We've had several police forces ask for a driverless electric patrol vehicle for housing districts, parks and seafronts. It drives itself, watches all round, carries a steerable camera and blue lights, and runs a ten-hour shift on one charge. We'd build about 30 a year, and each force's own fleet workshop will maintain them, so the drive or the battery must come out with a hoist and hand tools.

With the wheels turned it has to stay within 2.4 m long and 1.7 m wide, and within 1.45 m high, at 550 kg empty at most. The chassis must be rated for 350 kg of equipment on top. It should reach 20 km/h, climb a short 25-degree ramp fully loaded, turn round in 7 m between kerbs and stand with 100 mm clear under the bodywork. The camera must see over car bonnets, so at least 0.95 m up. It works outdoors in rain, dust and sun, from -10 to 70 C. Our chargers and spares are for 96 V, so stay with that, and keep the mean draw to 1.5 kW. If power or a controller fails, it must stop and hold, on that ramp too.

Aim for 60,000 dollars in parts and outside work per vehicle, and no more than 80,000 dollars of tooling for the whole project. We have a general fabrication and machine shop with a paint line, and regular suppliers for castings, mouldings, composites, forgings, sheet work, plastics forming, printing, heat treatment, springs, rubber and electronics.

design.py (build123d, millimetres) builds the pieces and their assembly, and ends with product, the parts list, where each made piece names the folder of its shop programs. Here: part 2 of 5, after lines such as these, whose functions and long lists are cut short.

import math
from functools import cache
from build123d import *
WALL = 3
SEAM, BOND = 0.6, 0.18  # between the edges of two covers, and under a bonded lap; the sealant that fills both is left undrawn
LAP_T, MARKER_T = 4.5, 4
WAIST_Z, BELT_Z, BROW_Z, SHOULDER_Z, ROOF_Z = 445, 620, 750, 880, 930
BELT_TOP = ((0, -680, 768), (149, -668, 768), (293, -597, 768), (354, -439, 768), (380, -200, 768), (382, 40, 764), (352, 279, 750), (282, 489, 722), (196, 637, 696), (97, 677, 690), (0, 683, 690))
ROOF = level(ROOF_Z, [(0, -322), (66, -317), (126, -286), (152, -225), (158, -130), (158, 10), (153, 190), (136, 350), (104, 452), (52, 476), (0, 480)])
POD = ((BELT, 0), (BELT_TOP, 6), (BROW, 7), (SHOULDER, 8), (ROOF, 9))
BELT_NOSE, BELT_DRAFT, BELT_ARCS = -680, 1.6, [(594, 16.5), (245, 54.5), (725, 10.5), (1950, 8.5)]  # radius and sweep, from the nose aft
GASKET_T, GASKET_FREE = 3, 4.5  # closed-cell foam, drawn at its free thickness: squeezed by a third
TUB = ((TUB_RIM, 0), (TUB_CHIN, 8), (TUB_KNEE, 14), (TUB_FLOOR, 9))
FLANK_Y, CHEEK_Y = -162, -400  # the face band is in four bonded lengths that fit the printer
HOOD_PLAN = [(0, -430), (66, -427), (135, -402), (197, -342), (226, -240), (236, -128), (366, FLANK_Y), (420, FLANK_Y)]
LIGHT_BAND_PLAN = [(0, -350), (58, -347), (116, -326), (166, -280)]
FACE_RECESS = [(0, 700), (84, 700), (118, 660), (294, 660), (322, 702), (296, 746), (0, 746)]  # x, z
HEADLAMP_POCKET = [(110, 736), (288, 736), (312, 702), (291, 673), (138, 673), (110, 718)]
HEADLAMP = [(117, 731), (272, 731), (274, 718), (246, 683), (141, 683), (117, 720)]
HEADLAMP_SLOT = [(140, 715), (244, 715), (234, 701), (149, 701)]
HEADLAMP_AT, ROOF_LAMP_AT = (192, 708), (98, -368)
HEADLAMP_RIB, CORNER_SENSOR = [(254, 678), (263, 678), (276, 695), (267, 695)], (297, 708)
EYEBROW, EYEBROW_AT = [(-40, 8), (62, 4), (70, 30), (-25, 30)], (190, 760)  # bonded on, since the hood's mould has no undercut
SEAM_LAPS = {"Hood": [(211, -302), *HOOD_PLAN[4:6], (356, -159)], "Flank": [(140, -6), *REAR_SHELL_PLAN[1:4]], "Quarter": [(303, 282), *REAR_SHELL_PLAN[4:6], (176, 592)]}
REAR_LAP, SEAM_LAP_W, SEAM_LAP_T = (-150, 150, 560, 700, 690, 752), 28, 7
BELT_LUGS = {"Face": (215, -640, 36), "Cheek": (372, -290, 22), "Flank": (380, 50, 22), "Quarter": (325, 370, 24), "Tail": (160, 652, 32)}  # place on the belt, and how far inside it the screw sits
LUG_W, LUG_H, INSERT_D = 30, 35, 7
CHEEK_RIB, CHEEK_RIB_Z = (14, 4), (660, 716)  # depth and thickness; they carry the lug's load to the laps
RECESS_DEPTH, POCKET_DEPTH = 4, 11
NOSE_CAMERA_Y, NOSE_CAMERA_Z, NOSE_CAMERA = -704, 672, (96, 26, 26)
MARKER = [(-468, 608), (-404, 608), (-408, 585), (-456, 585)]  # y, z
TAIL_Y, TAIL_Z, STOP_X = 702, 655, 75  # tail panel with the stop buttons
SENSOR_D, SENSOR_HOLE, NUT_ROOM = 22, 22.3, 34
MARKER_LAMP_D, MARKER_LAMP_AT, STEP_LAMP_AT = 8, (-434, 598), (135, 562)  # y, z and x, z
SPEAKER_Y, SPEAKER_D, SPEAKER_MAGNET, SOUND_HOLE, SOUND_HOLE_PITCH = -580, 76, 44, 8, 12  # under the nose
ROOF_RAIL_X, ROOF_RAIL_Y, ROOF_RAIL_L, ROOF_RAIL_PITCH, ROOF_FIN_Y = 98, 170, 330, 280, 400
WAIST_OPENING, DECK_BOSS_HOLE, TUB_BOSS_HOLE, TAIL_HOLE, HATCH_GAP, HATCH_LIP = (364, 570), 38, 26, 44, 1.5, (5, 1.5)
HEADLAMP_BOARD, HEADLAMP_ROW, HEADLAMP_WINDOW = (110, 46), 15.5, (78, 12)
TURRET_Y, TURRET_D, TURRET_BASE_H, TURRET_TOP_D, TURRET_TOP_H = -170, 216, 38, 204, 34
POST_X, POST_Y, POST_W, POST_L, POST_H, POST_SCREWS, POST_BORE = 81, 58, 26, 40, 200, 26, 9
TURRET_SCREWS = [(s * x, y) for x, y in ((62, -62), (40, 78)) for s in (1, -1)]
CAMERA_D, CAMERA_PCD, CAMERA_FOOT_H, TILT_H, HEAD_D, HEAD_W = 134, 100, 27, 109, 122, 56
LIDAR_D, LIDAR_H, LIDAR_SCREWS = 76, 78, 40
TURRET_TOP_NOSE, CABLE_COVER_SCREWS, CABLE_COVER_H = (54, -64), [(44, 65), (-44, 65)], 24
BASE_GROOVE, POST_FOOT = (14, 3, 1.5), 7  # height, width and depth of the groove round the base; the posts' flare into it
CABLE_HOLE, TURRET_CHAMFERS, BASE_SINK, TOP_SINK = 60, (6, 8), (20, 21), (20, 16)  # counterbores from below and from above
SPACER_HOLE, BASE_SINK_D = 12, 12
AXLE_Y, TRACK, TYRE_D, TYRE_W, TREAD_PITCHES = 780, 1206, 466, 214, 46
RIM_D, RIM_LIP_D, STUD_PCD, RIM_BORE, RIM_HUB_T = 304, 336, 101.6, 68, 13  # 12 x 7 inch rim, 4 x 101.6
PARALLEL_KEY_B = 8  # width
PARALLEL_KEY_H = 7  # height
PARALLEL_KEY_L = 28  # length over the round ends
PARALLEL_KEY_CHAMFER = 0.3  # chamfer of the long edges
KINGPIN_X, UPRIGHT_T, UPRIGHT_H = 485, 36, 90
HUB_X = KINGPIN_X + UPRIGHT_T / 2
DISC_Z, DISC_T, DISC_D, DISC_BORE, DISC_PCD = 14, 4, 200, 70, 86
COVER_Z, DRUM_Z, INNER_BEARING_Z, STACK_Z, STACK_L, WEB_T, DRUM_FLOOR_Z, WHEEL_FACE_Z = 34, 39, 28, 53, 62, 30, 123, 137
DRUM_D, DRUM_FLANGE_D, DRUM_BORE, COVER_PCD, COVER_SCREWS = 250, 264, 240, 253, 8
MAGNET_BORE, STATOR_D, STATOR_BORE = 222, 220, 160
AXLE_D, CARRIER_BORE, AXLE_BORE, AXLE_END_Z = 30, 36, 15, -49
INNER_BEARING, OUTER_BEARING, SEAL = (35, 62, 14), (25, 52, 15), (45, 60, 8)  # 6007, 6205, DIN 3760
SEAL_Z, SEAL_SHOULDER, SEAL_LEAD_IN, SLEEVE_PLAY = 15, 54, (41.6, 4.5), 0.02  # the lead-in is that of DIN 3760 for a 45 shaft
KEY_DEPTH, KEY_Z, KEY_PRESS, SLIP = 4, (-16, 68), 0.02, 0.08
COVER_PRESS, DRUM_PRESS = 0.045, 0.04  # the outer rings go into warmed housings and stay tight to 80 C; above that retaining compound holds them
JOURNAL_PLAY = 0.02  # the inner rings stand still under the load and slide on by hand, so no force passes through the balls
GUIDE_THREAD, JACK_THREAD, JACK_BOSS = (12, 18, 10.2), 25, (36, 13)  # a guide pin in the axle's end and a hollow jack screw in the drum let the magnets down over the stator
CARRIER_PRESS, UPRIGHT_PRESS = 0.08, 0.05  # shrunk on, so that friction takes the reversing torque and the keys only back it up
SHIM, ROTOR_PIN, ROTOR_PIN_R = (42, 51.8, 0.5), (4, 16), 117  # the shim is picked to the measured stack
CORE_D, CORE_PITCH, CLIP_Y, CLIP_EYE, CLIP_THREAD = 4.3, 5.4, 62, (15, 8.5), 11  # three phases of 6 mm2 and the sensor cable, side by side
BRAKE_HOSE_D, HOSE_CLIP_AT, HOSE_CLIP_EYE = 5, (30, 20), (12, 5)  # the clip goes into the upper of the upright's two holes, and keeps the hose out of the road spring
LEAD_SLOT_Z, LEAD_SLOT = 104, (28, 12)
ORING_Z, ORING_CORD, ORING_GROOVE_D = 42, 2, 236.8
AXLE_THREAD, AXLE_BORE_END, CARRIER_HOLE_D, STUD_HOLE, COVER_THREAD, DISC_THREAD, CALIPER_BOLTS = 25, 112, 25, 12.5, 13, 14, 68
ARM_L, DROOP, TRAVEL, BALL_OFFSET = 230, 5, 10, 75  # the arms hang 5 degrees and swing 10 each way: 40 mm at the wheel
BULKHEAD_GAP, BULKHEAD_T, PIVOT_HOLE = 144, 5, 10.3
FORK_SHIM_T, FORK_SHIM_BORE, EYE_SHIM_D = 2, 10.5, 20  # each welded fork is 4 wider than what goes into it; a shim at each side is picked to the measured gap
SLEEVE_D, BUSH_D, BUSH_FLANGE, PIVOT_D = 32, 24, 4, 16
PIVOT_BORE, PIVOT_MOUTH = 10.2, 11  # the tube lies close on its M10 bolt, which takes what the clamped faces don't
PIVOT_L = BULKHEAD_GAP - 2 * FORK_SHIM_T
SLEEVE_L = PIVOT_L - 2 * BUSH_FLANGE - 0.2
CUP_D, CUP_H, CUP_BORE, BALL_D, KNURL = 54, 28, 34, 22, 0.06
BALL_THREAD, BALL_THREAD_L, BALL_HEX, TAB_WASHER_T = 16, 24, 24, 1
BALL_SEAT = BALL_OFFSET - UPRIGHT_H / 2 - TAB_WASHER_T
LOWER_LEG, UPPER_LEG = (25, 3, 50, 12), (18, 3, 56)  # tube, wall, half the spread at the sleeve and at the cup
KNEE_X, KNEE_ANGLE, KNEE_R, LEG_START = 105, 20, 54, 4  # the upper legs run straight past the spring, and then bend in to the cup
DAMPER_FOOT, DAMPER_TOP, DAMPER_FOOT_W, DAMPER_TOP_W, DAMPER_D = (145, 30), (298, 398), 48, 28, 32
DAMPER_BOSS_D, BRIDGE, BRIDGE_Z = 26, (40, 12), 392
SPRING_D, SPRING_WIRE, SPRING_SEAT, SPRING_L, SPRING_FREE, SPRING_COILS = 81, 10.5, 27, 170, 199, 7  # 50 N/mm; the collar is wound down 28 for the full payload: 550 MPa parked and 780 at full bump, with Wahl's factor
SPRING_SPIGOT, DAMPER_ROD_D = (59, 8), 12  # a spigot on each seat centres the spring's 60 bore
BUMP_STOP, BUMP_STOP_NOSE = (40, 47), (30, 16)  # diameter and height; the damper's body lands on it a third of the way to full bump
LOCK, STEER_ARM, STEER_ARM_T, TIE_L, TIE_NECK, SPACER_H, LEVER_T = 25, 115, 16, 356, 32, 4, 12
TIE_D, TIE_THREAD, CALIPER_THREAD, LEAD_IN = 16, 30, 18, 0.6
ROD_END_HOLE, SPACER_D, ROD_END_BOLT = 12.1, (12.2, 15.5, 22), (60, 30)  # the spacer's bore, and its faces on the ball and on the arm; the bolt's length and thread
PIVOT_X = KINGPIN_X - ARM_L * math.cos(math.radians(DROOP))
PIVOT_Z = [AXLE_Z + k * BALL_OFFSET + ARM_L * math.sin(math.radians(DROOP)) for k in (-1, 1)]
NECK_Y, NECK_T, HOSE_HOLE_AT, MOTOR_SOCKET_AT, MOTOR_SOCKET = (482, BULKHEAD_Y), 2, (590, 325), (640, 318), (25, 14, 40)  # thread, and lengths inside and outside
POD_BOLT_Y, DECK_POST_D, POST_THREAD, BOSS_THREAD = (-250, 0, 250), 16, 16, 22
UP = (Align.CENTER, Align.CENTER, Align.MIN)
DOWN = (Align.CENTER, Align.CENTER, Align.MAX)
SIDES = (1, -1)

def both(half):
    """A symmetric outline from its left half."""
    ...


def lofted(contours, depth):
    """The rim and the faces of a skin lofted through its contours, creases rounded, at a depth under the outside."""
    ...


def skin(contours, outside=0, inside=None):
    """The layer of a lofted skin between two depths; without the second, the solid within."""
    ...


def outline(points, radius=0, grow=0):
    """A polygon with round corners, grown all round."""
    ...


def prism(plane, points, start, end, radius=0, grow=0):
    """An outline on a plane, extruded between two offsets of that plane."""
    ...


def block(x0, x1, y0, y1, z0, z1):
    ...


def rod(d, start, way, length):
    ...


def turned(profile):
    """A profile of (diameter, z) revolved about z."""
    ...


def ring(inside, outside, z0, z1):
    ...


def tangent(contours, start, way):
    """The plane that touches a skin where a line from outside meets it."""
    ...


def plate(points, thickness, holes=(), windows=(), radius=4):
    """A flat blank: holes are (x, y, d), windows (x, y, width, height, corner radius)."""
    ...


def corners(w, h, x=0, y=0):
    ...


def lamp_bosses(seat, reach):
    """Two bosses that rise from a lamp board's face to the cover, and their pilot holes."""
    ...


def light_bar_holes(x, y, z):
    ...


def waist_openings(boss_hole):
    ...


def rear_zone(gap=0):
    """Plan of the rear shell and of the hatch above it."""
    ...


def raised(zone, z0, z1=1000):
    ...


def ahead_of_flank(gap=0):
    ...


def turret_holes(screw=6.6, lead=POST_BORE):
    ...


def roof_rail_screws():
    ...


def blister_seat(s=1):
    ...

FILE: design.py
def make_rear_shell():
    with BuildPart() as shell:
        add(skin(POD, 0, WALL))
        add(raised(rear_zone(-SEAM), BELT_Z + 60, SHOULDER_Z - HATCH_GAP), mode=Mode.INTERSECT)
        add([rod(NUT_ROOM, blister_seat(s).origin, -blister_seat(s).z_dir, 45) for s in SIDES], mode=Mode.SUBTRACT)
    return shell.part


def hatch_holes():
    return [*((x, y, 8) for x, y in roof_rail_screws()), (0, ROOF_FIN_Y, 16)]


def make_roof_hatch():
    with BuildPart() as hatch:
        add(skin(POD, 0, WALL))
        add(raised(rear_zone(-HATCH_GAP), SHOULDER_Z), mode=Mode.INTERSECT)
        add([rod(d, (x, y, 700), (0, 0, 1), 300) for x, y, d in hatch_holes()], mode=Mode.SUBTRACT)
    return hatch.part


def make_hatch_seal():
    """A T section on the hatch's edge, drawn free: its stem fills the gap, and its lip laps over the shell and presses on it."""
    def band(outward, inward):
        return raised(rear_zone(outward), SHOULDER_Z - HATCH_GAP - outward) - raised(rear_zone(-HATCH_GAP - inward), SHOULDER_Z + inward)

    with BuildPart() as seal:
        add(skin(POD, -HATCH_LIP[1], 0.3) & band(HATCH_LIP[0], 2))
        add(skin(POD, -0.5, WALL - 0.2) & band(HATCH_GAP / 3, 0))
    return seal.part


def marker_seats(s):
    """Of the small lamps behind the side marker and over the step."""
    return [tangent(TUB, (s * 500, *MARKER_LAMP_AT), (-s, 0, 0)), tangent(TUB, (s * STEP_LAMP_AT[0], -900, STEP_LAMP_AT[1]), (0, 1, 0))]


def lug_wall(name):
    x, y, _ = BELT_LUGS[name]
    return tangent(POD, (2 * x, 2 * y, BELT_Z + LUG_H / 2), (-x, -y, 0))


def lug_seat(name):
    """Where a lug's screw passes through the tub, on the left."""
    x, y, _ = lug_wall(name).offset(-BELT_LUGS[name][2]).origin
    return tangent(TUB, (x, y, 300), (0, 0, 1))


def belt_lug(name):
    """Reaches from the lid round the gasket and seats on the tub's sloping wall: it centres the lid, sets the gasket's squeeze and takes a screw from outside."""
    wall, seat = lug_wall(name), lug_seat(name).offset(-WALL - 0.1)
    side = Plane((wall.origin.X, wall.origin.Y, BELT_Z), x_dir=Vector(0, 0, 1).cross(wall.x_dir), z_dir=wall.x_dir)
    deep, low, _ = side.to_local_coords(seat.offset(-7).origin)
    with BuildPart() as lug:
        add(prism(side, [(2.5, LUG_H), (2.5, 3), (14, 3), (deep - 4, low - 4), (deep + 8, low - 4), (deep + 8, low + 10), (14, LUG_H)], -LUG_W / 2, LUG_W / 2))
        split(bisect_by=seat.offset(-2), keep=Keep.BOTTOM)
        add(rod(16, seat.origin, -seat.z_dir, 14))
        add(rod(INSERT_D, seat.origin, -seat.z_dir, 13), mode=Mode.SUBTRACT)
    return lug.part


@cache
def bonded_lug(name):
    with BuildPart() as lug:
        add(belt_lug(name))
        add(skin(POD, 0, WALL + BOND), mode=Mode.SUBTRACT)
    return lug.part


def make_flank_lug_left():
    return bonded_lug("Flank")


def make_flank_lug_right():
    return mirror(bonded_lug("Flank"), Plane.YZ)


def make_quarter_lug_left():
    return bonded_lug("Quarter")


def make_quarter_lug_right():
    return mirror(bonded_lug("Quarter"), Plane.YZ)


def make_tail_lug_left():
    return bonded_lug("Tail")


def make_tail_lug_right():
    return mirror(bonded_lug("Tail"), Plane.YZ)


def tub_holes():
    """Seats and sizes of the holes for the small lamps and the lid's screws."""
    return [(seat, MARKER_LAMP_D) for s in SIDES for seat in marker_seats(s)] + [(on_side(lug_seat(name), s), 6.6) for s in SIDES for name in BELT_LUGS]


def speaker_seat():
    return tangent(TUB, (0, SPEAKER_Y, 300), (0, 0, 1))


def sound_holes():
    return [speaker_seat().offset(1).from_local_coords(spot.position) for spot in GridLocations(SOUND_HOLE_PITCH, SOUND_HOLE_PITCH, 4, 4).local_locations]


def make_pod_tub():
    with BuildPart() as tub:
        add(skin(TUB, 0, WALL))
        add(waist_openings(TUB_BOSS_HOLE) + [rod(d, seat.offset(2).origin, -seat.z_dir, 8) for seat, d in tub_holes()], mode=Mode.SUBTRACT)
        add([rod(SOUND_HOLE, spot, -speaker_seat().z_dir, 2 * WALL) for spot in sound_holes()], mode=Mode.SUBTRACT)
    return tub.part


def make_belt_gasket():
    with BuildPart() as gasket:
        extrude(Face(lofted(POD, 0.5)[0], [lofted(POD[:1] + ((ROOF, 45),), 11)[0]]).moved(Pos(0, 0, -BELT_Z)), GASKET_FREE, dir=(0, 0, 1))
    return gasket.part


@cache
def belt(outside, inside=None):
    """The front of the pod's belt as a chain of tangent arcs with its draft: a layer between two depths, or the solid within."""
    if inside is not None:
        return belt(outside) - belt(inside)
    with BuildPart() as body:
        for z in (BELT_Z, BELT_TOP[0][2]):
            depth = outside + (z - BELT_Z) * math.tan(math.radians(BELT_DRAFT))
            with BuildSketch(Plane.XY.offset(z)):
                with BuildLine():
                    radius, sweep = BELT_ARCS[0]
                    nose = CenterArc((0, BELT_NOSE + radius), radius - depth, -90 - sweep, 2 * sweep)
                    ends = []
                    for s in SIDES:
                        point, way = (nose @ 1, nose % 1) if s > 0 else (nose @ 0, -(nose % 0))
                        for radius, sweep in BELT_ARCS[1:]:
                            arc = JernArc(point, way, radius - depth, s * sweep)
                            point, way = arc @ 1, arc % 1
                        ends.append(point)
                    Line(*ends)
                make_face()
        loft(ruled=True)
    return body.part


def headlamp_seat():
    return tangent(POD, (HEADLAMP_AT[0], -900, HEADLAMP_AT[1]), (0, 1, 0)).offset(-28)


def corner_sensor_seat():  # looks level over the front wheel from the headlamp's pocket
    return tangent(POD, (CORNER_SENSOR[0], -900, CORNER_SENSOR[1]), (0, 1, 0)).offset(-POCKET_DEPTH)


def from_ahead(shape, radius=0, grow=0):
    return prism(Plane.XZ, shape, 440, 800, radius, grow)


def face_strip(zone):
    """A length of the face band, with the lip that is bonded up inside the hood."""
    with BuildPart() as strip:
        add(belt(0, WALL + 0.8) & block(0, 450, -800, 0, 600, BROW_Z - SEAM))
        add(belt(WALL + BOND, WALL + LAP_T) & block(0, 450, -800, 0, BROW_Z - 10, BROW_Z + 11))
        add(zone, mode=Mode.INTERSECT)
    return strip.part


@cache
def make_face_left():
    seat, sensor = headlamp_seat(), corner_sensor_seat()
    bosses, pilots = lamp_bosses(seat, 20)
    with BuildPart() as face:
        add(face_strip(block(0, 450, -800, CHEEK_Y, 600, 800)))
        add(belt(1, RECESS_DEPTH + WALL) & (from_ahead(FACE_RECESS, grow=3) & block(0, 450, -800, 0, 600, 800)))
        add(belt(2, POCKET_DEPTH + WALL) & from_ahead(HEADLAMP_POCKET, 5, 4))
        add([boss & belt(POCKET_DEPTH + 1) for boss in bosses])
        add(belt(-2, RECESS_DEPTH) & from_ahead([(x or -5, z) for x, z in FACE_RECESS]), mode=Mode.SUBTRACT)
        add(belt(-2, POCKET_DEPTH) & from_ahead(HEADLAMP_POCKET, 5), mode=Mode.SUBTRACT)
        add([*(prism(seat, corners(*HEADLAMP_WINDOW, 0, s * HEADLAMP_ROW), 0, 24, 3) for s in SIDES), *pilots], mode=Mode.SUBTRACT)
        add(from_ahead(corners(NOSE_CAMERA[0] + 10, NOSE_CAMERA[1] + 10, 0, NOSE_CAMERA_Z), 6), mode=Mode.SUBTRACT)
        add([belt(RECESS_DEPTH + 1, POCKET_DEPTH + 1) & from_ahead(HEADLAMP_RIB, 1.5), belt_lug("Face"), rod(NUT_ROOM - 4, sensor.origin, -sensor.z_dir, WALL)])
        add([rod(d, sensor.offset(start).origin, sensor.z_dir, length) for d, start, length in ((28, 0, 20), (SENSOR_HOLE, -WALL, WALL), (NUT_ROOM - 2, -WALL - 8, 8))], mode=Mode.SUBTRACT)
    return face.part


def make_face_right():
    return mirror(make_face_left(), Plane.YZ)


@cache
def make_cheek_left():
    laps = [block(0, 450, CHEEK_Y - 15, CHEEK_Y + 10, BELT_Z + 4, BROW_Z - 14), prism(Plane.YZ, [(-170, 736), (-136, 736), (-76, 624), (-110, 624)], 0, 450)]
    with BuildPart() as cheek:
        add(face_strip(ahead_of_flank(SEAM) & block(0, 450, CHEEK_Y, 0, 600, 800)))
        add([belt(WALL + 0.9, WALL + LAP_T + 1) & laps[0], belt(1, 2 * WALL) & block(0, 450, CHEEK_Y + 1, CHEEK_Y + 9, BELT_Z + 5, BROW_Z - 15)])
        add([belt(WALL + BOND, WALL + LAP_T) & laps[1], belt_lug("Cheek")])
        add([belt(1, CHEEK_RIB[0]) & (ahead_of_flank(3) & block(0, 450, CHEEK_Y + 15, 0, z, z + CHEEK_RIB[1])) for z in CHEEK_RIB_Z])
    return cheek.part


def make_cheek_right():
    return mirror(make_cheek_left(), Plane.YZ)


@cache
def make_headlamp_left():
    with BuildPart() as guide:
        add(belt(2, POCKET_DEPTH - 0.1))
        add(from_ahead(HEADLAMP, 4) - from_ahead(HEADLAMP_SLOT, 3), mode=Mode.INTERSECT)
    return guide.part


def make_headlamp_right():
    return mirror(make_headlamp_left(), Plane.YZ)


def make_sensor_housing():
    w, h, deep = NOSE_CAMERA
    with BuildPart() as housing:
        with BuildSketch(Plane.XZ.offset(-NOSE_CAMERA_Y - 32)):
            add(outline(both([(62, 642), (88, 698)]), 8))
        with BuildSketch(Plane.XZ.offset(-NOSE_CAMERA_Y)):
            add(outline(both([(52, 652), (62, 692)]), 8))
        loft()
        add(prism(Plane.XZ, corners(20, 14, 0, 648), -NOSE_CAMERA_Y - 18, 5 - NOSE_CAMERA_Y, 3))  # the nub under the window
        add(belt(-0.1), mode=Mode.SUBTRACT)
        add(prism(Plane.XZ, corners(w + 8, h + 8, 0, NOSE_CAMERA_Z), -NOSE_CAMERA_Y - deep - 5, -NOSE_CAMERA_Y - 10, 6))
        add(prism(Plane.XZ, corners(w + 1, h + 1, 0, NOSE_CAMERA_Z), -NOSE_CAMERA_Y - deep - 1, 800, 9), mode=Mode.SUBTRACT)
        add(light_bar_holes(0, NOSE_CAMERA_Y + deep + 1, NOSE_CAMERA_Z), mode=Mode.SUBTRACT)
    return housing.part


@cache
def make_side_marker_left():
    with BuildPart() as marker:
        add(skin(TUB, -MARKER_T, -0.1))
        add(prism(Plane.YZ, MARKER, 290, 450, 2), mode=Mode.INTERSECT)
    return marker.part


def make_side_marker_right():
    return mirror(make_side_marker_left(), Plane.YZ)


def roof_lamp_seat():
    return tangent(POD, (*ROOF_LAMP_AT, 1100), (0, 0, -1)).offset(-19)


def light_band_zone():
    with BuildSketch() as zone:
        with BuildLine():
            front = Edge.make_spline([Vector(p) for p in both(HOOD_PLAN[3::-1])]).trim(0.002, 0.998)
            add(front)
            back = Spline(*both([(x - SEAM * bool(x), y - SEAM) for x, y in LIGHT_BAND_PLAN[::-1]]))
            for t in (0, 1):
                Line(front @ t, back @ t)
        make_face()
        fillet(zone.vertices(), 7)
    return zone.sketch


def make_light_band():
    with BuildPart() as band:
        add(skin(POD, 0, WALL))
        add(raised(light_band_zone(), SHOULDER_Z), mode=Mode.INTERSECT)
    return band.part


@cache
def make_lamp_carrier_left():  # laps the seams round the light band from below
    seat = roof_lamp_seat()
    bosses, pilots = lamp_bosses(seat, 22)
    with BuildPart() as carrier:
        add(skin(POD, WALL + BOND, WALL + LAP_T) & (prism(Plane.XY, HOOD_PLAN[:4] + LIGHT_BAND_PLAN[::-1], 820, 990, grow=14) & block(BOND, 300, -500, -200, 800, 1000)))
        add([boss & skin(POD, WALL + 0.8) for boss in bosses])
        add([prism(seat, corners(84, 30), 0, 30, 5), *pilots], mode=Mode.SUBTRACT)
    return carrier.part


def make_lamp_carrier_right():
    return mirror(make_lamp_carrier_left(), Plane.YZ)


def make_rear_lap():
    with BuildPart() as lap:
        add(skin(POD, WALL + BOND, WALL + LAP_T))
        add(block(*REAR_LAP), mode=Mode.INTERSECT)
    return lap.part


@cache
def seam_lap(name):
    """A strip bonded under the whole length of a seam."""
    with BuildPart() as lap:
        add(skin(POD, WALL + BOND, WALL + SEAM_LAP_T))
        add(raised(Face(Wire.make_polygon(SEAM_LAPS[name], close=False).offset_2d(SEAM_LAP_W / 2)), BROW_Z + 12 if name == "Hood" else BELT_Z + 60), mode=Mode.INTERSECT)
    return lap.part


def make_hood_lap_left():
    return seam_lap("Hood")


def make_hood_lap_right():
    return mirror(seam_lap("Hood"), Plane.YZ)


def make_flank_lap_left():
    return seam_lap("Flank")


def make_flank_lap_right():
    return mirror(seam_lap("Flank"), Plane.YZ)


def make_quarter_lap_left():
    return seam_lap("Quarter")


def make_quarter_lap_right():
    return mirror(seam_lap("Quarter"), Plane.YZ)


@cache
def make_eyebrow_left():
    with BuildPart() as eyebrow:
        add(prism(tangent(POD, (EYEBROW_AT[0], -900, EYEBROW_AT[1]), (0, 1, 0)), EYEBROW, -40, 1.5, 3))
        add(skin(POD, -0.1), mode=Mode.SUBTRACT)
    return eyebrow.part


def make_eyebrow_right():
    return mirror(make_eyebrow_left(), Plane.YZ)


@cache
def make_sensor_blister_left():
    seat = blister_seat()
    with BuildPart() as blister:
        with BuildSketch(seat):
            add(outline(both([(17, -48), (24, 21)]), 7))
        with BuildSketch(seat.offset(-100)):
            add(outline(both([(48, -48), (40, 80)]), 7))
        loft()
        add(skin(POD, -0.1), mode=Mode.SUBTRACT)
        add([rod(d, seat.offset(-deep).origin, -seat.z_dir, 40) for d, deep in ((SENSOR_HOLE, 0), (NUT_ROOM, WALL))], mode=Mode.SUBTRACT)
    return blister.part


def make_sensor_blister_right():
    return mirror(make_sensor_blister_left(), Plane.YZ)


def make_tail_panel():
    shape = corners(2 * STOP_X + 64, 58, 0, TAIL_Z)
    with BuildPart() as panel:
        add(prism(Plane.XZ, shape, -TAIL_Y, 40 - TAIL_Y, 14))
        add(prism(Plane.XZ, shape, WALL - TAIL_Y, 41 - TAIL_Y, 14, -5), mode=Mode.SUBTRACT)
        add(skin(POD, -0.1), mode=Mode.SUBTRACT)
        with BuildSketch(Plane.XZ.offset(-TAIL_Y)):
            with Locations((0, TAIL_Z)):
                with GridLocations(STOP_X, 0, 3, 1):
                    Circle(SENSOR_HOLE / 2)
                with GridLocations(STOP_X - 4, 0, 2, 1), GridLocations(8, 0, 4, 1):
                    SlotOverall(47, 4, rotation=90)  # the pod fans' outlet, which drains below the holes in the shell
        extrude(amount=WALL, mode=Mode.SUBTRACT)
    return panel.part


def make_roof_rail():
    with BuildPart() as rail:
        with BuildSketch():
            RectangleRounded(40, ROOF_RAIL_L, 12)
        extrude(amount=15, taper=25)
        add(prism(Plane.XY, corners(12, ROOF_RAIL_PITCH - 40), 12, 16, 4), mode=Mode.SUBTRACT)
        with Locations((0, 0, 15)), GridLocations(0, ROOF_RAIL_PITCH, 1, 2):
            CounterBoreHole(3.5, 6.5, 5)
    return rail.part


def make_roof_antenna():
    with BuildPart() as antenna:
        with BuildSketch():
            RectangleRounded(210, 76, 16)
        extrude(amount=14, taper=30)
        Cylinder(7.5, 14, align=DOWN)
    return antenna.part


# ================================================================ turret
def turret_plan(d, nose=None):
    """A disc, or a blunt wedge with that nose corner, squared off behind its middle to carry the posts."""
    back, side = POST_Y + POST_L / 2 + 10, d / 2
    rear = both([(side, back), (side / 2, back + 12)])
    if nose:
        shape = outline([*rear, *both([(side, 10), nose])[::-1]])
        with BuildSketch() as plan:
            add(shape)
            fillet(plan.vertices().filter_by(lambda corner: corner.Y < POST_Y), 45)
            fillet(plan.vertices().filter_by(lambda corner: corner.Y > POST_Y), 14)
        return plan.sketch
    with BuildSketch() as plan:
        with BuildLine():
            CenterArc((0, 0), side, 180, 180)
            FilletPolyline((side, 0), *rear, (-side, 0), radius=14)
        make_face()
    return plan.sketch


def post_screws():
    return corners(2 * POST_X, POST_SCREWS, 0, POST_Y)


def make_turret_gasket():
    with BuildPart() as gasket:
        with BuildSketch():
            add(turret_plan(TURRET_D))
            for x, y, d in turret_holes(SPACER_HOLE):
                with Locations((x, y)):
                    Circle(d / 2, mode=Mode.SUBTRACT)
        extrude(amount=GASKET_FREE)
    return gasket.part


def make_turret_spacer():  # the turret's screws clamp through these to the pod's frame, not through shell and gasket
    return ring(6.6, SPACER_HOLE - 1, 0, WALL + GASKET_T)


def camera_screws():
    return [(s * CAMERA_PCD / 2, 0) for s in SIDES] + [(0, s * CAMERA_PCD / 2) for s in SIDES]


def make_turret_base():
    with BuildPart() as base:
        extrude(turret_plan(TURRET_D), TURRET_BASE_H)
        chamfer(base.edges().group_by(Axis.Z)[-1], TURRET_CHAMFERS[0])
        with BuildSketch(Plane.XY.offset(BASE_GROOVE[0])):
            Circle(TURRET_D)
            offset(turret_plan(TURRET_D), -BASE_GROOVE[2], mode=Mode.SUBTRACT)
        extrude(amount=BASE_GROOVE[1], mode=Mode.SUBTRACT)
        add([rod(d, (x, y, 0), (0, 0, 1), TURRET_BASE_H) for x, y, d in turret_holes() + [(x, y, 6.6) for x, y in post_screws() + camera_screws()]], mode=Mode.SUBTRACT)
        add([rod(BASE_SINK_D, (x, y, TURRET_BASE_H), (0, 0, -1), BASE_SINK[1]) for x, y in TURRET_SCREWS], mode=Mode.SUBTRACT)
        add([rod(BASE_SINK_D, (x, y, 0), (0, 0, 1), BASE_SINK[0]) for x, y in post_screws() + camera_screws()], mode=Mode.SUBTRACT)
    return base.part


def post_outline():
    w, foot = POST_W / 2, POST_W / 2 + POST_FOOT
    with BuildSketch() as side:
        add(outline([(foot, 0), (foot, 3), (w, 14), (w, POST_H), (-w - 18, POST_H), (-w - 18, POST_H - 4), (-w, POST_H - 20), (-w, 14), (-foot, 3), (-foot, 0)]))
        fillet(side.vertices().filter_by(lambda corner: 10 < corner.Y < POST_H - 10), 20)
    return side.sketch


def make_turret_post():
    """Lies flat: x across the robot, y its height, z fore and aft."""
    with BuildPart() as post:
        extrude(post_outline(), POST_L / 2, both=True)
        add(rod(POST_BORE, (0, 0, 0), (0, 1, 0), POST_H), mode=Mode.SUBTRACT)
        add([rod(6, (0, y, s * POST_SCREWS / 2), (0, way, 0), POST_THREAD) for s in SIDES for y, way in ((0, 1), (POST_H, -1))], mode=Mode.SUBTRACT)
    return post.part


def make_turret_top():
    with BuildPart() as top:
        extrude(turret_plan(TURRET_TOP_D, TURRET_TOP_NOSE), TURRET_TOP_H)
        chamfer(top.edges().group_by(Axis.Z)[-1] + top.edges().group_by(Axis.Z)[0], TURRET_CHAMFERS[1])
        with Locations((0, 0, TURRET_TOP_H)):
            with Locations(*post_screws()):
                CounterBoreHole(3.3, 5.5, TOP_SINK[1])
            with Locations((POST_X, POST_Y)):
                Hole(POST_BORE / 2)
        with Locations(Plane.XY.rotated((180, 0, 0))), Locations(*corners(LIDAR_SCREWS, LIDAR_SCREWS)):
            CounterBoreHole(2.25, 4, TOP_SINK[0])
        add([rod(4, (*spot, TURRET_TOP_H), (0, 0, -1), COVER_THREAD) for spot in CABLE_COVER_SCREWS], mode=Mode.SUBTRACT)
    return top.part


def make_cable_cover():
    """A bridge behind the lidar, from post to post; the lead runs in its left half."""
    shape = both([(20, 40), (40, 18), (POST_X + 12, 42), (POST_X + 12, 78)])
    with BuildPart() as cover:
        add(prism(Plane.XY, shape, 0, CABLE_COVER_H, 7))
        chamfer(cover.edges().group_by(Axis.Z)[-1], 3)
        add(prism(Plane.XY, shape, 0, CABLE_COVER_H - 3, 7, -3), mode=Mode.SUBTRACT)
        add(prism(Plane.XY, [(18, 28), (28, 18), (45, 35), (35, 45)], 0, 18), mode=Mode.SUBTRACT)
        with Locations((0, 0, CABLE_COVER_H)), Locations(*CABLE_COVER_SCREWS):
            Cylinder(6, CABLE_COVER_H, align=DOWN)
            CounterBoreHole(2.4, 4, 4)
    return cover.part


def make_camera_foot():  # the ring that seals it to the base comes with it, undrawn
    with BuildPart() as foot:
        Cylinder(CAMERA_D / 2, CAMERA_FOOT_H, align=UP)
        chamfer(foot.edges().group_by(Axis.Z)[-1], 2)
        add(turned([(0, CAMERA_FOOT_H), (40, CAMERA_FOOT_H), (40, 34), (52, 34), (52, 40), (0, 40)]))  # pan spindle with the slip ring
        add([rod(6, (x, y, 0), (0, 0, 1), 15) for x, y in camera_screws()], mode=Mode.SUBTRACT)
        add(rod(12, (0, 2 - CAMERA_D / 2, 13), (0, -1, 0), 4))
        add([rod(14, (s * (CAMERA_D / 2 - 2), 0, 16), (s, 0, 0), 14) for s in SIDES])  # blanking plugs
    return foot.part


def make_camera_yoke():
    low = CAMERA_FOOT_H + 0.1
    with BuildPart() as yoke:
        with BuildSketch(Plane.XZ) as side:
            add(outline([(0, low), (CAMERA_D / 2 - 2, low), (CAMERA_D / 2, low + 2), (CAMERA_D / 2 - 1, 50), (56, TILT_H + 62), (0, TILT_H + 62)]))
            fillet(side.vertices().sort_by_distance((56, TILT_H + 62))[0], 46)
        revolve(axis=Axis.Z)
        add(turned([(0, 0), (40.1, 0), (40.1, 33.9), (53, 33.9), (53, 40.1), (0, 40.1)]), mode=Mode.SUBTRACT)
        add(rod(HEAD_D + 2, (-HEAD_W / 2 - 0.1, 0, TILT_H), (1, 0, 0), HEAD_W + 0.2), mode=Mode.SUBTRACT)
        add(prism(Plane.XZ, corners(HEAD_W + 0.2, 200, 0, 150), -20, 80, 12), mode=Mode.SUBTRACT)
        add(block(-HEAD_W / 2 - 0.1, HEAD_W / 2 + 0.1, -80, 80, TILT_H - 25, 200), mode=Mode.SUBTRACT)
        add(rod(20.1, (-42, 0, TILT_H), (1, 0, 0), 84), mode=Mode.SUBTRACT)
        add([rod(5, (s * 70, y, z), (-s, 0, 0), deep) for s in SIDES for y, z, deep in ((-24, 75, 15), (24, 75, 15), (0, 140, 18))], mode=Mode.SUBTRACT)
    return yoke.part


def make_camera_head():
    with BuildPart() as head:
        Cylinder(HEAD_D / 2, HEAD_W, rotation=(0, 90, 0))
        fillet(head.edges().filter_by(GeomType.CIRCLE), 6)
        Cylinder(10, 82, rotation=(0, 90, 0))
        add(rod(40, (0, -55, 0), (0, -1, 0), 10), mode=Mode.SUBTRACT)  # zoom lens
        add([rod(7, (x, -44, 36), (0, -1, 0), 12) for x in (-15, -5, 5, 15)], mode=Mode.SUBTRACT)  # infrared lamps
    return head.part


def make_lidar():
    with BuildPart() as lidar:
        add(turned([(0, 0), (LIDAR_D, 0), (LIDAR_D, 21), (60, 21), (60, 50), (LIDAR_D, 50), (LIDAR_D, LIDAR_H - 2), (LIDAR_D - 4, LIDAR_H), (0, LIDAR_H)]))
        with Locations((0, 0, 58)), PolarLocations(LIDAR_D / 2, 24):
            Box(16, 3, 22, align=UP, mode=Mode.SUBTRACT)
        with Locations((0, 0, 3)), PolarLocations(LIDAR_D / 2, 24, 7.5):
            Box(6, 3, 15, align=UP, mode=Mode.SUBTRACT)
        add([rod(4, (x, y, 0), (0, 0, 1), 9) for x, y in corners(LIDAR_SCREWS, LIDAR_SCREWS)], mode=Mode.SUBTRACT)
    return lidar.part


def make_lidar_window():
    return ring(60, LIDAR_D - 3, 21, 50)


# ================================================================ wheel
TYRE_MID = TRACK / 2 - HUB_X


def make_tyre():
    """One pitch of the tread is revolved and grooved; its faces are then patterned all round."""
    r, w, bead, pitch = TYRE_D / 2, TYRE_W / 2, 89, 360 / TREAD_PITCHES
    wave = both([(112, -18), (84, -13), (58, -2), (41, 8), (31, 9), (21, 2), (8, -8)])
    half = [(20, r), (20, r - 5), (22.5, r - 5), (22.5, r), (57, r - 3), (57, r - 8), (59.5, r - 8), (59.5, r - 3.4), (82, r - 7.5), (96, r - 16), (w - 2, r - 31), (w, r - 45),
            (w - 3, r - 56), (bead + 9, RIM_LIP_D / 2 + 1), (bead, RIM_LIP_D / 2 + 0.2), (bead, RIM_D / 2), (bead - 11, RIM_D / 2), (w - 9, r - 44), (76, r - 19), (30, r - 13)]
    with BuildPart() as sector:
        with BuildSketch(Plane.XZ):
            add(outline([(x, z) for z, x in both(half)]))
        revolve(axis=Axis.Z, revolution_arc=pitch)
        carcass = prism(Plane.XZ, [(x, z) for z, x in both([(120, 100), (120, r - 40), (100, r - 30), (82, r - 14), (31, r - 7)])], -80, 80)
        groove = prism(Plane.YZ, [(t + 3.8, z) for z, t in wave] + [(t - 3.8, z) for z, t in wave[::-1]], r - 45, r + 3) - carcass
        add([Rot(0, 0, (k + 0.1) * pitch) * groove for k in (-1, 0, 1, 2)], mode=Mode.SUBTRACT)
    ends = [Plane.XZ, Plane.XZ.rotated((0, 0, pitch))]
    faces = [face for face in sector.faces() if not any(all(end.contains(tuple(v), 1e-3) for v in face.vertices()) for end in ends)]
    return Solid(Shell([face.rotate(Axis.Z, k * pitch) for k in range(TREAD_PITCHES) for face in faces]))


def make_rim():
    face = WHEEL_FACE_Z - TYRE_MID
    fork = [(45, 10), (92, 7), (150, 46), (150, 35), (104, 3)]
    with BuildPart() as rim:
        with BuildSketch():
            with PolarLocations(0, 6):
                add(outline(fork + [(x, -y) for x, y in fork[::-1]], 2.5))
            Circle(66)
        extrude(amount=100)
        add(turned([(RIM_BORE + 0.1, face), (134, face), (298, 70), (298, 92), (260, 90), (130, face + 25), (RIM_BORE + 0.1, face + 22)]), mode=Mode.INTERSECT)
        add(turned([(RIM_LIP_D, -97), (316, -97), (296, -85), (295, 0), (277, 12), (277, 50), (294, 65), (294, 85), (318, 97), (RIM_LIP_D, 97), (RIM_LIP_D, 89), (RIM_D, 89),
                    (RIM_D, 62), (286, 47), (286, 15), (RIM_D, 3), (RIM_D, -89), (RIM_LIP_D, -89)]))
        with Locations((0, 0, face + 40)), PolarLocations(STUD_PCD / 2, 4):
            CounterBoreHole(6.75, 12.5, 40 - RIM_HUB_T)
    return rim.part


def make_hub_cap():
    return turned([(64, -10), (RIM_BORE + 0.1, -10), (RIM_BORE + 0.1, 1), (72, 1), (68, 16), (56, 22), (0, 22), (0, 20), (54, 20), (64, 14)])


def make_wheel_stud():
    return turned([(0, -4), (17, -4), (17, 0), (12.55, 0), (12.55, 13), (12, 14), (12, 44), (10.5, 45), (0, 45)])


def make_wheel_nut():
    with BuildPart() as nut:
        add(hex_nut(12, 17, 20))
        add(turned([(0, 20), (17, 20), (14, 24), (8, 26), (0, 26)]))
    return nut.part


# ================================================================ hub motor
def journals():
    return INNER_BEARING[0] - JOURNAL_PLAY, OUTER_BEARING[0] - JOURNAL_PLAY


def axle_profile():
    """The nut clamps upright, seal sleeve and the inboard bearing's inner ring against the collar."""
    collar, clip = INNER_BEARING_Z + INNER_BEARING[2], STACK_Z + WEB_T
    end = DRUM_FLOOR_Z + OUTER_BEARING[2]
    upright, carrier, (inboard, outboard) = AXLE_D + UPRIGHT_PRESS, CARRIER_BORE + CARRIER_PRESS, journals()
    return [(23, AXLE_END_Z), (AXLE_THREAD, AXLE_END_Z + 1), (AXLE_THREAD, -UPRIGHT_T), (22.8, -UPRIGHT_T), (22.8, -32), (AXLE_D - 2, -32), (upright, -31), (upright, 1),
            (inboard, 8), (inboard, collar), (42, collar), (42, STACK_Z), (carrier, STACK_Z), (carrier, clip), (34, clip), (34, clip + 1.85),
            (CARRIER_BORE - SLIP, clip + 1.85), (CARRIER_BORE - SLIP, clip + 5), (32, clip + 7), (32, DRUM_FLOOR_Z), (outboard, DRUM_FLOOR_Z), (outboard, end - 1), (23, end)]

def make_axle():
    keyway, end, (guide, deep, core) = (PARALLEL_KEY_L, PARALLEL_KEY_B), axle_profile()[-1][1], GUIDE_THREAD
    with BuildPart() as axle:
        add(turned([(0, AXLE_END_Z), *axle_profile(), (0, end)]))
        with Locations((0, 0, end)):
            CounterBoreHole(core / 2, guide / 2, deep)  # the guide pin's thread; the motor breathes through it
        add(rod(AXLE_BORE, (0, 0, AXLE_END_Z), (0, 0, 1), AXLE_BORE_END - AXLE_END_Z), mode=Mode.SUBTRACT)
        for z, floor, (length, width) in ((KEY_Z[0], AXLE_D / 2 - KEY_DEPTH, keyway), (KEY_Z[1], CARRIER_BORE / 2 - KEY_DEPTH, keyway), (LEAD_SLOT_Z, 0, LEAD_SLOT)):
            with BuildSketch(Plane((0, floor, z), x_dir=(0, 0, 1), z_dir=(0, 1, 0))):
                SlotOverall(length, width)
            extrude(amount=30, mode=Mode.SUBTRACT)
    return axle.part


def seal_sleeve_profile():
    bore, (nose, ramp), end = INNER_BEARING[0] + SLEEVE_PLAY, SEAL_LEAD_IN, INNER_BEARING_Z
    return [(nose, end), (SEAL[0], end - ramp), (SEAL[0], 0)], [(bore + 1, end), (bore, end - 0.5), (bore, 0)]


def make_seal_sleeve():
    """The lip's track, hardened and plunge-ground. It goes in last, from behind the lip, so that nothing passes over it."""
    outside, inside = seal_sleeve_profile()
    return turned(outside + inside[::-1])


def make_parallel_key():
    with BuildPart() as key:
        with BuildSketch():
            SlotOverall(PARALLEL_KEY_L, PARALLEL_KEY_B + KEY_PRESS)
        extrude(amount=PARALLEL_KEY_H)
        chamfer(key.faces().sort_by(Axis.Z)[0].edges() + key.faces().sort_by(Axis.Z)[-1].edges(), PARALLEL_KEY_CHAMFER)
    return key.part


def make_axle_nut():
    with BuildPart() as nut:
        add(turned([(25, 0), (38, 0), (38, -7), (32, -10), (25, -10)]))
        with PolarLocations(19, 4):
            Box(4, 5, 30, mode=Mode.SUBTRACT)
    return nut.part


def make_circlip():
    with BuildPart() as clip:
        add(ring(34, 42, 0, 1.75))
        add(block(0, 30, -2, 2, 0, 2), mode=Mode.SUBTRACT)
    return clip.part


def keyway_top(bore):
    return bore / 2 + PARALLEL_KEY_H - KEY_DEPTH + 0.3


def carrier_profile():
    outside = [(STATOR_BORE - 2, 0), (STATOR_BORE - 0.1, 1), (STATOR_BORE - 0.1, 47), (STATOR_BORE - 2, 48)]
    return outside, [(CARRIER_BORE + 2, 0), (CARRIER_BORE, 1), (CARRIER_BORE, WEB_T), (STATOR_BORE - 12, WEB_T), (STATOR_BORE - 12, 48)]


def carrier_holes():
    return PolarLocations(50, 8, 22.5)


def make_stator_carrier():
    outside, inside = carrier_profile()
    with BuildPart() as carrier:
        add(turned(outside + inside[::-1]))
        with carrier_holes():
            Hole(CARRIER_HOLE_D / 2)
        add(block(0, keyway_top(CARRIER_BORE), -PARALLEL_KEY_B / 2, PARALLEL_KEY_B / 2, 0, WEB_T), mode=Mode.SUBTRACT)
    return carrier.part


def make_stator():
    with BuildPart() as stator:
        add(ring(STATOR_BORE, STATOR_D, 0, STACK_L))
        with PolarLocations(STATOR_D / 2, 36, 5):
            Box(6, 2.5, STACK_L, align=UP, mode=Mode.SUBTRACT)
    return stator.part


def make_end_winding():
    with BuildPart() as coils:
        add(turned([(168, 0), (212, 0), (212, 3), (206, 6), (174, 6), (168, 3)]))
        with Locations((0, 0, 2)), PolarLocations(95, 36, 5):
            Box(30, 2, 6, align=UP, mode=Mode.SUBTRACT)
    return coils.part


def rotor_pins():
    """Two dowels through the drum's floor drive the magnet ring, whatever the heat does to its bond."""
    return PolarLocations(ROTOR_PIN_R, 2, 5)


def make_magnet_ring():
    with BuildPart() as rotor:
        add(ring(MAGNET_BORE, DRUM_BORE - 0.1, -2, STACK_L + 2))
        with PolarLocations(MAGNET_BORE / 2, 32, 5):
            Box(7, 2, 3 * STACK_L, mode=Mode.SUBTRACT)
        with Locations((0, 0, STACK_L + 2)), rotor_pins():
            Box(20, ROTOR_PIN[0] + 0.1, 6, align=DOWN, mode=Mode.SUBTRACT)
    return rotor.part


def drum_profile():
    seat, step = DRUM_FLOOR_Z + OUTER_BEARING[2] + SHIM[2], STACK_Z + STACK_L + 2
    boss, top = JACK_BOSS[0], WHEEL_FACE_Z + JACK_BOSS[1]
    outside = [(DRUM_FLANGE_D - 1, DRUM_Z), (DRUM_FLANGE_D, DRUM_Z + 0.5), (DRUM_FLANGE_D, DRUM_Z + 20), (DRUM_D, DRUM_Z + 27), (DRUM_D, DRUM_FLOOR_Z + 2), (DRUM_D - 8, DRUM_FLOOR_Z + 6),
               (136, WHEEL_FACE_Z), (RIM_BORE, WHEEL_FACE_Z), (RIM_BORE, WHEEL_FACE_Z + 8), (RIM_BORE - 2, WHEEL_FACE_Z + 9), (boss, WHEEL_FACE_Z + 9), (boss, top - 0.5), (boss - 1, top)]
    inside = [(DRUM_BORE + 1.2, DRUM_Z), (DRUM_BORE, DRUM_Z + 1.2), (DRUM_BORE, step), (DRUM_BORE - 14, step), (DRUM_BORE - 14, DRUM_FLOOR_Z), (OUTER_BEARING[1] + 2, DRUM_FLOOR_Z),
              (OUTER_BEARING[1] - DRUM_PRESS, DRUM_FLOOR_Z + 1), (OUTER_BEARING[1] - DRUM_PRESS, seat), (44, seat), (44, seat + 2.5)]
    return outside, inside


def make_rotor_drum():
    outside, inside = drum_profile()
    with BuildPart() as drum:
        add(turned([*outside, (JACK_THREAD, outside[-1][1]), (JACK_THREAD, inside[-1][1]), *inside[::-1]]))
        with PolarLocations(STUD_PCD / 2, 4):
            Hole(STUD_HOLE / 2)
        with rotor_pins():
            Hole(ROTOR_PIN[0] / 2)
        with Locations((0, 0, DRUM_Z)), PolarLocations(COVER_PCD / 2, COVER_SCREWS):
            Cylinder(2.5, COVER_THREAD, align=UP, mode=Mode.SUBTRACT)
    return drum.part


def make_motor_breather():
    """Closes the jack screw's thread, under the hub cap."""
    with BuildPart() as breather:
        with BuildSketch():
            RegularPolygon(15, 6, major_radius=False)
        extrude(amount=5)
        add(turned([(0, -8), (JACK_THREAD - 2, -8), (JACK_THREAD, -7), (JACK_THREAD, 9), (JACK_THREAD - 4, 11), (0, 11)]))
    return breather.part


def motor_cover_profile():
    back, spigot = DISC_Z + DISC_T, DRUM_BORE - 0.06
    outside = [(DISC_BORE - 1, DISC_Z), (DISC_BORE - 0.3, DISC_Z + 0.5), (DISC_BORE - 0.3, back), (100, back), (100, COVER_Z), (DRUM_FLANGE_D - 1, COVER_Z), (DRUM_FLANGE_D, COVER_Z + 0.5),
               (DRUM_FLANGE_D, DRUM_Z), (spigot, DRUM_Z), (spigot, ORING_Z - 1.4), (ORING_GROOVE_D, ORING_Z - 1.4), (ORING_GROOVE_D, ORING_Z + 1.4), (spigot, ORING_Z + 1.4),
               (spigot, ORING_Z + 2.5), (DRUM_BORE - 1, ORING_Z + 3)]
    inside = [(SEAL[1] + 1, DISC_Z), (SEAL[1], SEAL_Z), (SEAL[1], SEAL_Z + SEAL[2]), (SEAL_SHOULDER, SEAL_Z + SEAL[2]), (SEAL_SHOULDER, INNER_BEARING_Z),
              (INNER_BEARING[1] - COVER_PRESS, INNER_BEARING_Z), (INNER_BEARING[1] - COVER_PRESS, ORING_Z - 1.5), (INNER_BEARING[1] + 1, ORING_Z - 1), (222, ORING_Z - 1), (230, ORING_Z + 3)]
    return outside, inside


def make_motor_cover():
    outside, inside = motor_cover_profile()
    with BuildPart() as cover:
        add(turned(outside + inside[::-1]))
        with PolarLocations(COVER_PCD / 2, COVER_SCREWS):
            Hole(2.75)
        with Locations((0, 0, DISC_Z + DISC_T)), PolarLocations(DISC_PCD / 2, 6):
            Cylinder(3, DISC_THREAD, align=UP, mode=Mode.SUBTRACT)
    return cover.part


def bearing_ring(sizes, outer):
    """One ring of a sealed ball bearing; the row of balls is drawn as a bead on the outer ring, in the inner ring's race."""
    bore, outside, width = sizes
    d = round(bore + 0.32 * (outside - bore)) + 0.04 * outer
    race = [(d, 0), (d, width / 2 - 3), (d - 3, width / 2), (d, width / 2 + 3), (d, width)]
    return turned([(outside if outer else bore, 0), *race, (outside if outer else bore, width)])


def make_shaft_seal():
    bore, outside, width = SEAL
    return turned([(bore + 2, 0), (outside, 0), (outside, width), (outside - 4, width), (outside - 4, 2), (bore + 5, 2), (bore + 5, 6), (bore, 6), (bore, 4.5)])


def sealing_bush(cable, bore):
    """Rubber, a fifth thicker than the room round its cable."""
    return ring(cable, round(bore + 0.2 * (bore - cable), 1), 0, 12)


def make_motor_lead_bush():
    with BuildPart() as bush:
        Cylinder((AXLE_BORE + 1) / 2, 12, align=UP)
        with GridLocations(CORE_PITCH, CORE_PITCH, 2, 2):
            Hole(CORE_D / 2)
    return bush.part


def p_clip(eye, bore):
    x, z = eye
    with BuildPart() as clip:
        add(block(-6, x, -6, 6, 0, 2))
        Hole(2.65)
        add(rod(2 * z - 0.4, (x, -6, z), (0, 1, 0), 12))
        add(rod(bore, (x, -6, z), (0, 1, 0), 12), mode=Mode.SUBTRACT)
    return clip.part


def make_lead_clip():
    return p_clip(CLIP_EYE, 12.4)


def make_hose_clip():
    return p_clip(HOSE_CLIP_EYE, BRAKE_HOSE_D)


def make_motor_socket():  # with its plug on
    d, inside, outside = MOTOR_SOCKET
    return turned([(0, -inside), (d, -inside), (d, 0), (34, 0), (34, 4), (28, 4), (28, 8), (32, 8), (32, 22), (26, 24), (22, outside), (0, outside)])


def dowel(d, length):
    """ISO 8734, m6."""
    full, ramp = d + 0.01 * math.ceil(d / 10), 0.15 * d
    return turned([(0, 0), (d - ramp, 0), (full, ramp), (full, length - ramp), (d - ramp, length), (0, length)])


def make_o_ring():
    with BuildPart() as seal:
        Torus((ORING_GROOVE_D + ORING_CORD) / 2, ORING_CORD / 2)
    return seal.part


def make_brake_disc():
    with BuildPart() as disc:
        with BuildSketch():
            Circle(DISC_D / 2)
            Circle(DISC_BORE / 2, mode=Mode.SUBTRACT)
            for radius, count, d, start in ((DISC_PCD / 2, 6, 6.6, 0), (58, 6, 20, 30), (86, 12, 7, 15)):
                with PolarLocations(radius, count, start):
                    Circle(d / 2, mode=Mode.SUBTRACT)
        extrude(amount=DISC_T)
    return disc.part


def make_caliper():
    foot, mid = -UPRIGHT_H / 2, -UPRIGHT_T / 2
    with BuildPart() as caliper:
        add(prism(Plane.XY, corners(60, 48, 0, -93), -2, COVER_Z - 6, 12))
        add(rod(52, (0, -87, 0), (0, 0, -1), 40))
        chamfer(caliper.edges().group_by(Axis.Z)[0], 4)
        with BuildSketch(Plane.XY.offset(-40)), Locations((0, -102)):
            RegularPolygon(5, 6, major_radius=False)
        extrude(amount=-5)  # the release screw winds the spring back for towing
        add(prism(Plane.XZ, corners(CALIPER_BOLTS + 20, 24, 0, mid), -foot, 20 - foot, 8))
        add(rod(DISC_D + 5, (0, 0, DISC_Z - 0.6), (0, 0, 1), DISC_T + 1.2), mode=Mode.SUBTRACT)
        add([rod(9, (s * CALIPER_BOLTS / 2, foot, mid), (0, -1, 0), 20) for s in SIDES], mode=Mode.SUBTRACT)
    return caliper.part


# ================================================================ suspension and steering
def upright_outline():
    h, t = UPRIGHT_H / 2, STEER_ARM_T / 2
    with BuildSketch() as side:
        add(outline(both([(h, -h), (h, 24), (t + 9, 50), (t, 86), (t, STEER_ARM + 22)])))
        fillet(side.vertices().filter_by(lambda corner: corner.Y < STEER_ARM), 9)
        fillet(side.vertices().filter_by(lambda corner: corner.Y > STEER_ARM), 6)
    return side.sketch


def clip_screws():
    """On the upright's inboard face: for the motor's leads, and for the brake hose either way up."""
    return [(0, CLIP_Y, -UPRIGHT_T), *((s * HOSE_CLIP_AT[0], HOSE_CLIP_AT[1], -UPRIGHT_T) for s in SIDES)]


def make_upright():
    """On the axle's axis z; x is upright and the steering arm points along y. It is the same either way up."""
    mid = -UPRIGHT_T / 2
    with BuildPart() as upright:
        extrude(upright_outline(), -UPRIGHT_T)
        CounterSinkHole(AXLE_D / 2, AXLE_D / 2 + LEAD_IN, counter_sink_angle=90)
        add(block(-PARALLEL_KEY_B / 2, PARALLEL_KEY_B / 2, 0, keyway_top(AXLE_D), 0, -UPRIGHT_T), mode=Mode.SUBTRACT)
        add(rod(ROD_END_HOLE, (-20, STEER_ARM, mid), (1, 0, 0), 40), mode=Mode.SUBTRACT)
        add([rod(5, spot, (0, 0, 1), CLIP_THREAD) for spot in clip_screws()], mode=Mode.SUBTRACT)
        for s in SIDES:
            add([rod(BALL_THREAD, (s * UPRIGHT_H / 2, 0, mid), (-s, 0, 0), UPRIGHT_H / 2), rod(8, (s * CALIPER_BOLTS / 2, -UPRIGHT_H / 2, mid), (0, 1, 0), CALIPER_THREAD)], mode=Mode.SUBTRACT)
    return upright.part


def leg_angle(leg):
    """At which it leaves the sleeve."""
    return math.degrees(math.atan2(leg[2] - leg[3], ARM_L)) if leg == LOWER_LEG else 0


def leg_copes(leg):
    """Sleeve and cup as the leg sees them, along its own axis x: (diameter, centre, direction)."""
    back = (Pos(0, leg[2]) * Rot(0, 0, -leg_angle(leg))).inverse()
    return [(SLEEVE_D, Vector(), Vector(0, 1, 0).rotate(Axis.Z, leg_angle(leg))), (CUP_D, (back * Pos(ARM_L, 0)).position, Vector(0, 0, 1))]


def lower_leg_span():
    return LEG_START, round(leg_copes(LOWER_LEG)[1][1].X) - LEG_START


def make_lower_leg():
    start, end = lower_leg_span()
    with BuildPart() as tube:
        with BuildSketch(Plane.YZ.offset(start)):
            Circle(LOWER_LEG[0] / 2)
            Circle(LOWER_LEG[0] / 2 - LOWER_LEG[1], mode=Mode.SUBTRACT)
        extrude(amount=end - start)
        add([rod(d, centre - way * 30, way, 60) for d, centre, way in leg_copes(LOWER_LEG)], mode=Mode.SUBTRACT)
    return tube.part


def make_upper_leg():
    knee = Vector(KNEE_X, 0)
    with BuildPart() as tube:
        with BuildLine() as path:
            FilletPolyline((LEG_START, 0), knee, knee + Vector(ARM_L - KNEE_X, 0).rotate(Axis.Z, -KNEE_ANGLE), radius=KNEE_R)
        with BuildSketch(Plane.YZ.offset(LEG_START)):
            Circle(UPPER_LEG[0] / 2)
            Circle(UPPER_LEG[0] / 2 - UPPER_LEG[1], mode=Mode.SUBTRACT)
        sweep(path=path.wire())
        add([rod(d, centre - way * 30, way, 60) for d, centre, way in leg_copes(UPPER_LEG)], mode=Mode.SUBTRACT)
    return tube.part


def make_pivot_sleeve():
    return ring(BUSH_D, SLEEVE_D, -SLEEVE_L / 2, SLEEVE_L / 2)


def make_pivot_tube():
    with BuildPart() as tube:
        Cylinder(PIVOT_D / 2, PIVOT_L)
        chamfer(tube.edges().filter_by(GeomType.CIRCLE), 0.5)
        Hole(PIVOT_BORE / 2)
        chamfer(tube.edges().filter_by(GeomType.CIRCLE).group_by(SortBy.RADIUS)[0], (PIVOT_MOUTH - PIVOT_BORE) / 2)
    return tube.part


def make_bush():
    return turned([(PIVOT_D + 0.1, BUSH_FLANGE), (SLEEVE_D, BUSH_FLANGE), (SLEEVE_D, 0), (BUSH_D + 0.08, 0), (BUSH_D + 0.08, -29), (BUSH_D - 2, -30), (PIVOT_D + 0.1, -30)])


def cup_profile():
    h = CUP_H / 2
    return [[(d + k, -h), (d, 1 - h), (d, h - 1), (d + k, h)] for d, k in ((CUP_D, -2), (CUP_BORE, 1))]


def make_ball_cup():
    outside, inside = cup_profile()
    return turned(outside + inside[::-1])


def make_ball_socket():  # without its rubber boot
    h = CUP_H / 2
    with BuildPart() as socket:
        add(turned([(0, -h - 3), (42, -h - 3), (42, -h), (CUP_BORE + KNURL, -h), (CUP_BORE + KNURL, 9), (26, 9), (14, 4), (0, 4)]))
        Sphere(BALL_D / 2 + 0.03, mode=Mode.SUBTRACT)
        Cylinder(3, 12, align=DOWN, mode=Mode.SUBTRACT)  # grease pocket
    return socket.part


def make_ball_stud():
    neck, tip = BALL_SEAT - 7, BALL_SEAT + BALL_THREAD_L
    with BuildPart() as stud:
        Sphere(BALL_D / 2)
        split(bisect_by=Plane.XY.offset(-10.5))
        add(turned([(0, 0), (13, 0), (13, 12), (19, neck), (BALL_THREAD, neck), (BALL_THREAD, tip - 1), (BALL_THREAD - 2, tip), (0, tip)]))
        with BuildSketch(Plane.XY.offset(BALL_SEAT)):
            RegularPolygon(BALL_HEX / 2, 6, major_radius=False)
        extrude(amount=-7)
    return stud.part


def make_tab_washer():
    """DIN 463, as set: the long tab is bent over the upright's edge, the short one against the stud's hexagon."""
    t, edge, flat = TAB_WASHER_T, UPRIGHT_T / 2 + 0.05, BALL_HEX / 2 + 0.05
    with BuildPart() as lock:
        Cylinder(15, t, align=UP)
        add([block(0, edge + t, -7.5, 7.5, 0, t), block(edge, edge + t, -7.5, 7.5, 0, 9), block(-6, 6, flat, flat + t, -5, t)])
        Hole((BALL_THREAD + 1) / 2)
    return lock.part


def make_damper_lug():
    z = DAMPER_FOOT[1] - LOWER_LEG[0] / 2
    return plate(both([(20, -z), (10, 12)]), BULKHEAD_T, [(0, 0, PIVOT_HOLE)], radius=5)


def make_damper_boss():
    return ring(10.5, DAMPER_BOSS_D, 0, (BULKHEAD_GAP - DAMPER_TOP_W) / 2)


def make_tower_bridge():
    """Ties the two damper bosses together behind the eye, so that they don't bend the bulkheads."""
    return plate(corners(BULKHEAD_GAP, BRIDGE[0]), BRIDGE[1], radius=0)


def damper_foot(swing=0):
    foot = Vector(DAMPER_FOOT).rotate(Axis.Z, swing - DROOP)
    return PIVOT_X + foot.X, PIVOT_Z[0] + foot.Y


def damper_length(swing=0):
    return math.dist(damper_foot(swing), DAMPER_TOP)


def damper_eye(z, fork):
    with BuildPart() as eye:
        with Locations(Location((0, 0, z), (90, 0, 0))):
            Cylinder(12, 20)
            Cylinder(8, fork - 2 * FORK_SHIM_T - 0.1)
            Hole(5.03)
    return eye.part


def make_damper_body():
    top = damper_length()
    closed, drawn = top - damper_length(TRAVEL), damper_length(-TRAVEL) - top
    with BuildPart() as body:
        add(turned([(12.1, 90), (DAMPER_D, 90), (DAMPER_D, top - 16), (14, top - 9), (0, top - 9),
                    (0, 150 + closed), (26, 150 + closed), (26, 138 - drawn), (12.1, 138 - drawn)]))
        add(damper_eye(top, DAMPER_TOP_W))
    return body.part


def make_damper_rod():
    spigot, top = SPRING_SPIGOT[0], SPRING_SEAT + SPRING_SPIGOT[1]
    with BuildPart() as piston:
        add(turned([(0, 9), (14, 9), (18, SPRING_SEAT - 10), (SPRING_D - 3, SPRING_SEAT - 3), (SPRING_D - 3, SPRING_SEAT), (spigot, SPRING_SEAT), (spigot, top - 1), (spigot - 2, top),
                    (DAMPER_ROD_D, top), (DAMPER_ROD_D, 138), (25.9, 138), (25.9, 150), (0, 150)]))
        add(damper_eye(0, DAMPER_FOOT_W))
    return piston.part


def make_bump_stop():
    """Grips the damper's rod and stands on the lower spring seat; drawn free."""
    (d, height), (tip, nose) = BUMP_STOP, BUMP_STOP_NOSE
    return turned([(DAMPER_ROD_D, 0), (d, 0), (d, height - nose), (tip, height), (DAMPER_ROD_D, height)])


def make_preload_collar():
    spigot, deep = SPRING_SPIGOT
    with BuildPart() as collar:
        add(turned([(DAMPER_D, 0), (spigot - 8, 0), (spigot - 8, -deep), (spigot - 2, -deep), (spigot, 1 - deep), (spigot, 0), (SPRING_D, 0), (SPRING_D, 8), (DAMPER_D, 8)]))
        with Locations((0, 0, 3)), PolarLocations(SPRING_D / 2, 6):
            Box(8, 6, 5, align=UP, mode=Mode.SUBTRACT)
    return collar.part


def make_road_spring():  # the coil's envelope at ride height
    return ring(SPRING_D - 2 * SPRING_WIRE, SPRING_D, 0, SPRING_L)


def make_tie_rod():
    with BuildPart() as bar:
        with BuildSketch(Plane.YZ.offset(TIE_NECK)):
            Circle(TIE_D / 2)
        extrude(amount=TIE_L - 2 * TIE_NECK)
        add([rod(12, (x, 0, 0), (way, 0, 0), TIE_THREAD) for x, way in ((TIE_NECK, 1), (TIE_L - TIE_NECK, -1))], mode=Mode.SUBTRACT)
    return bar.part
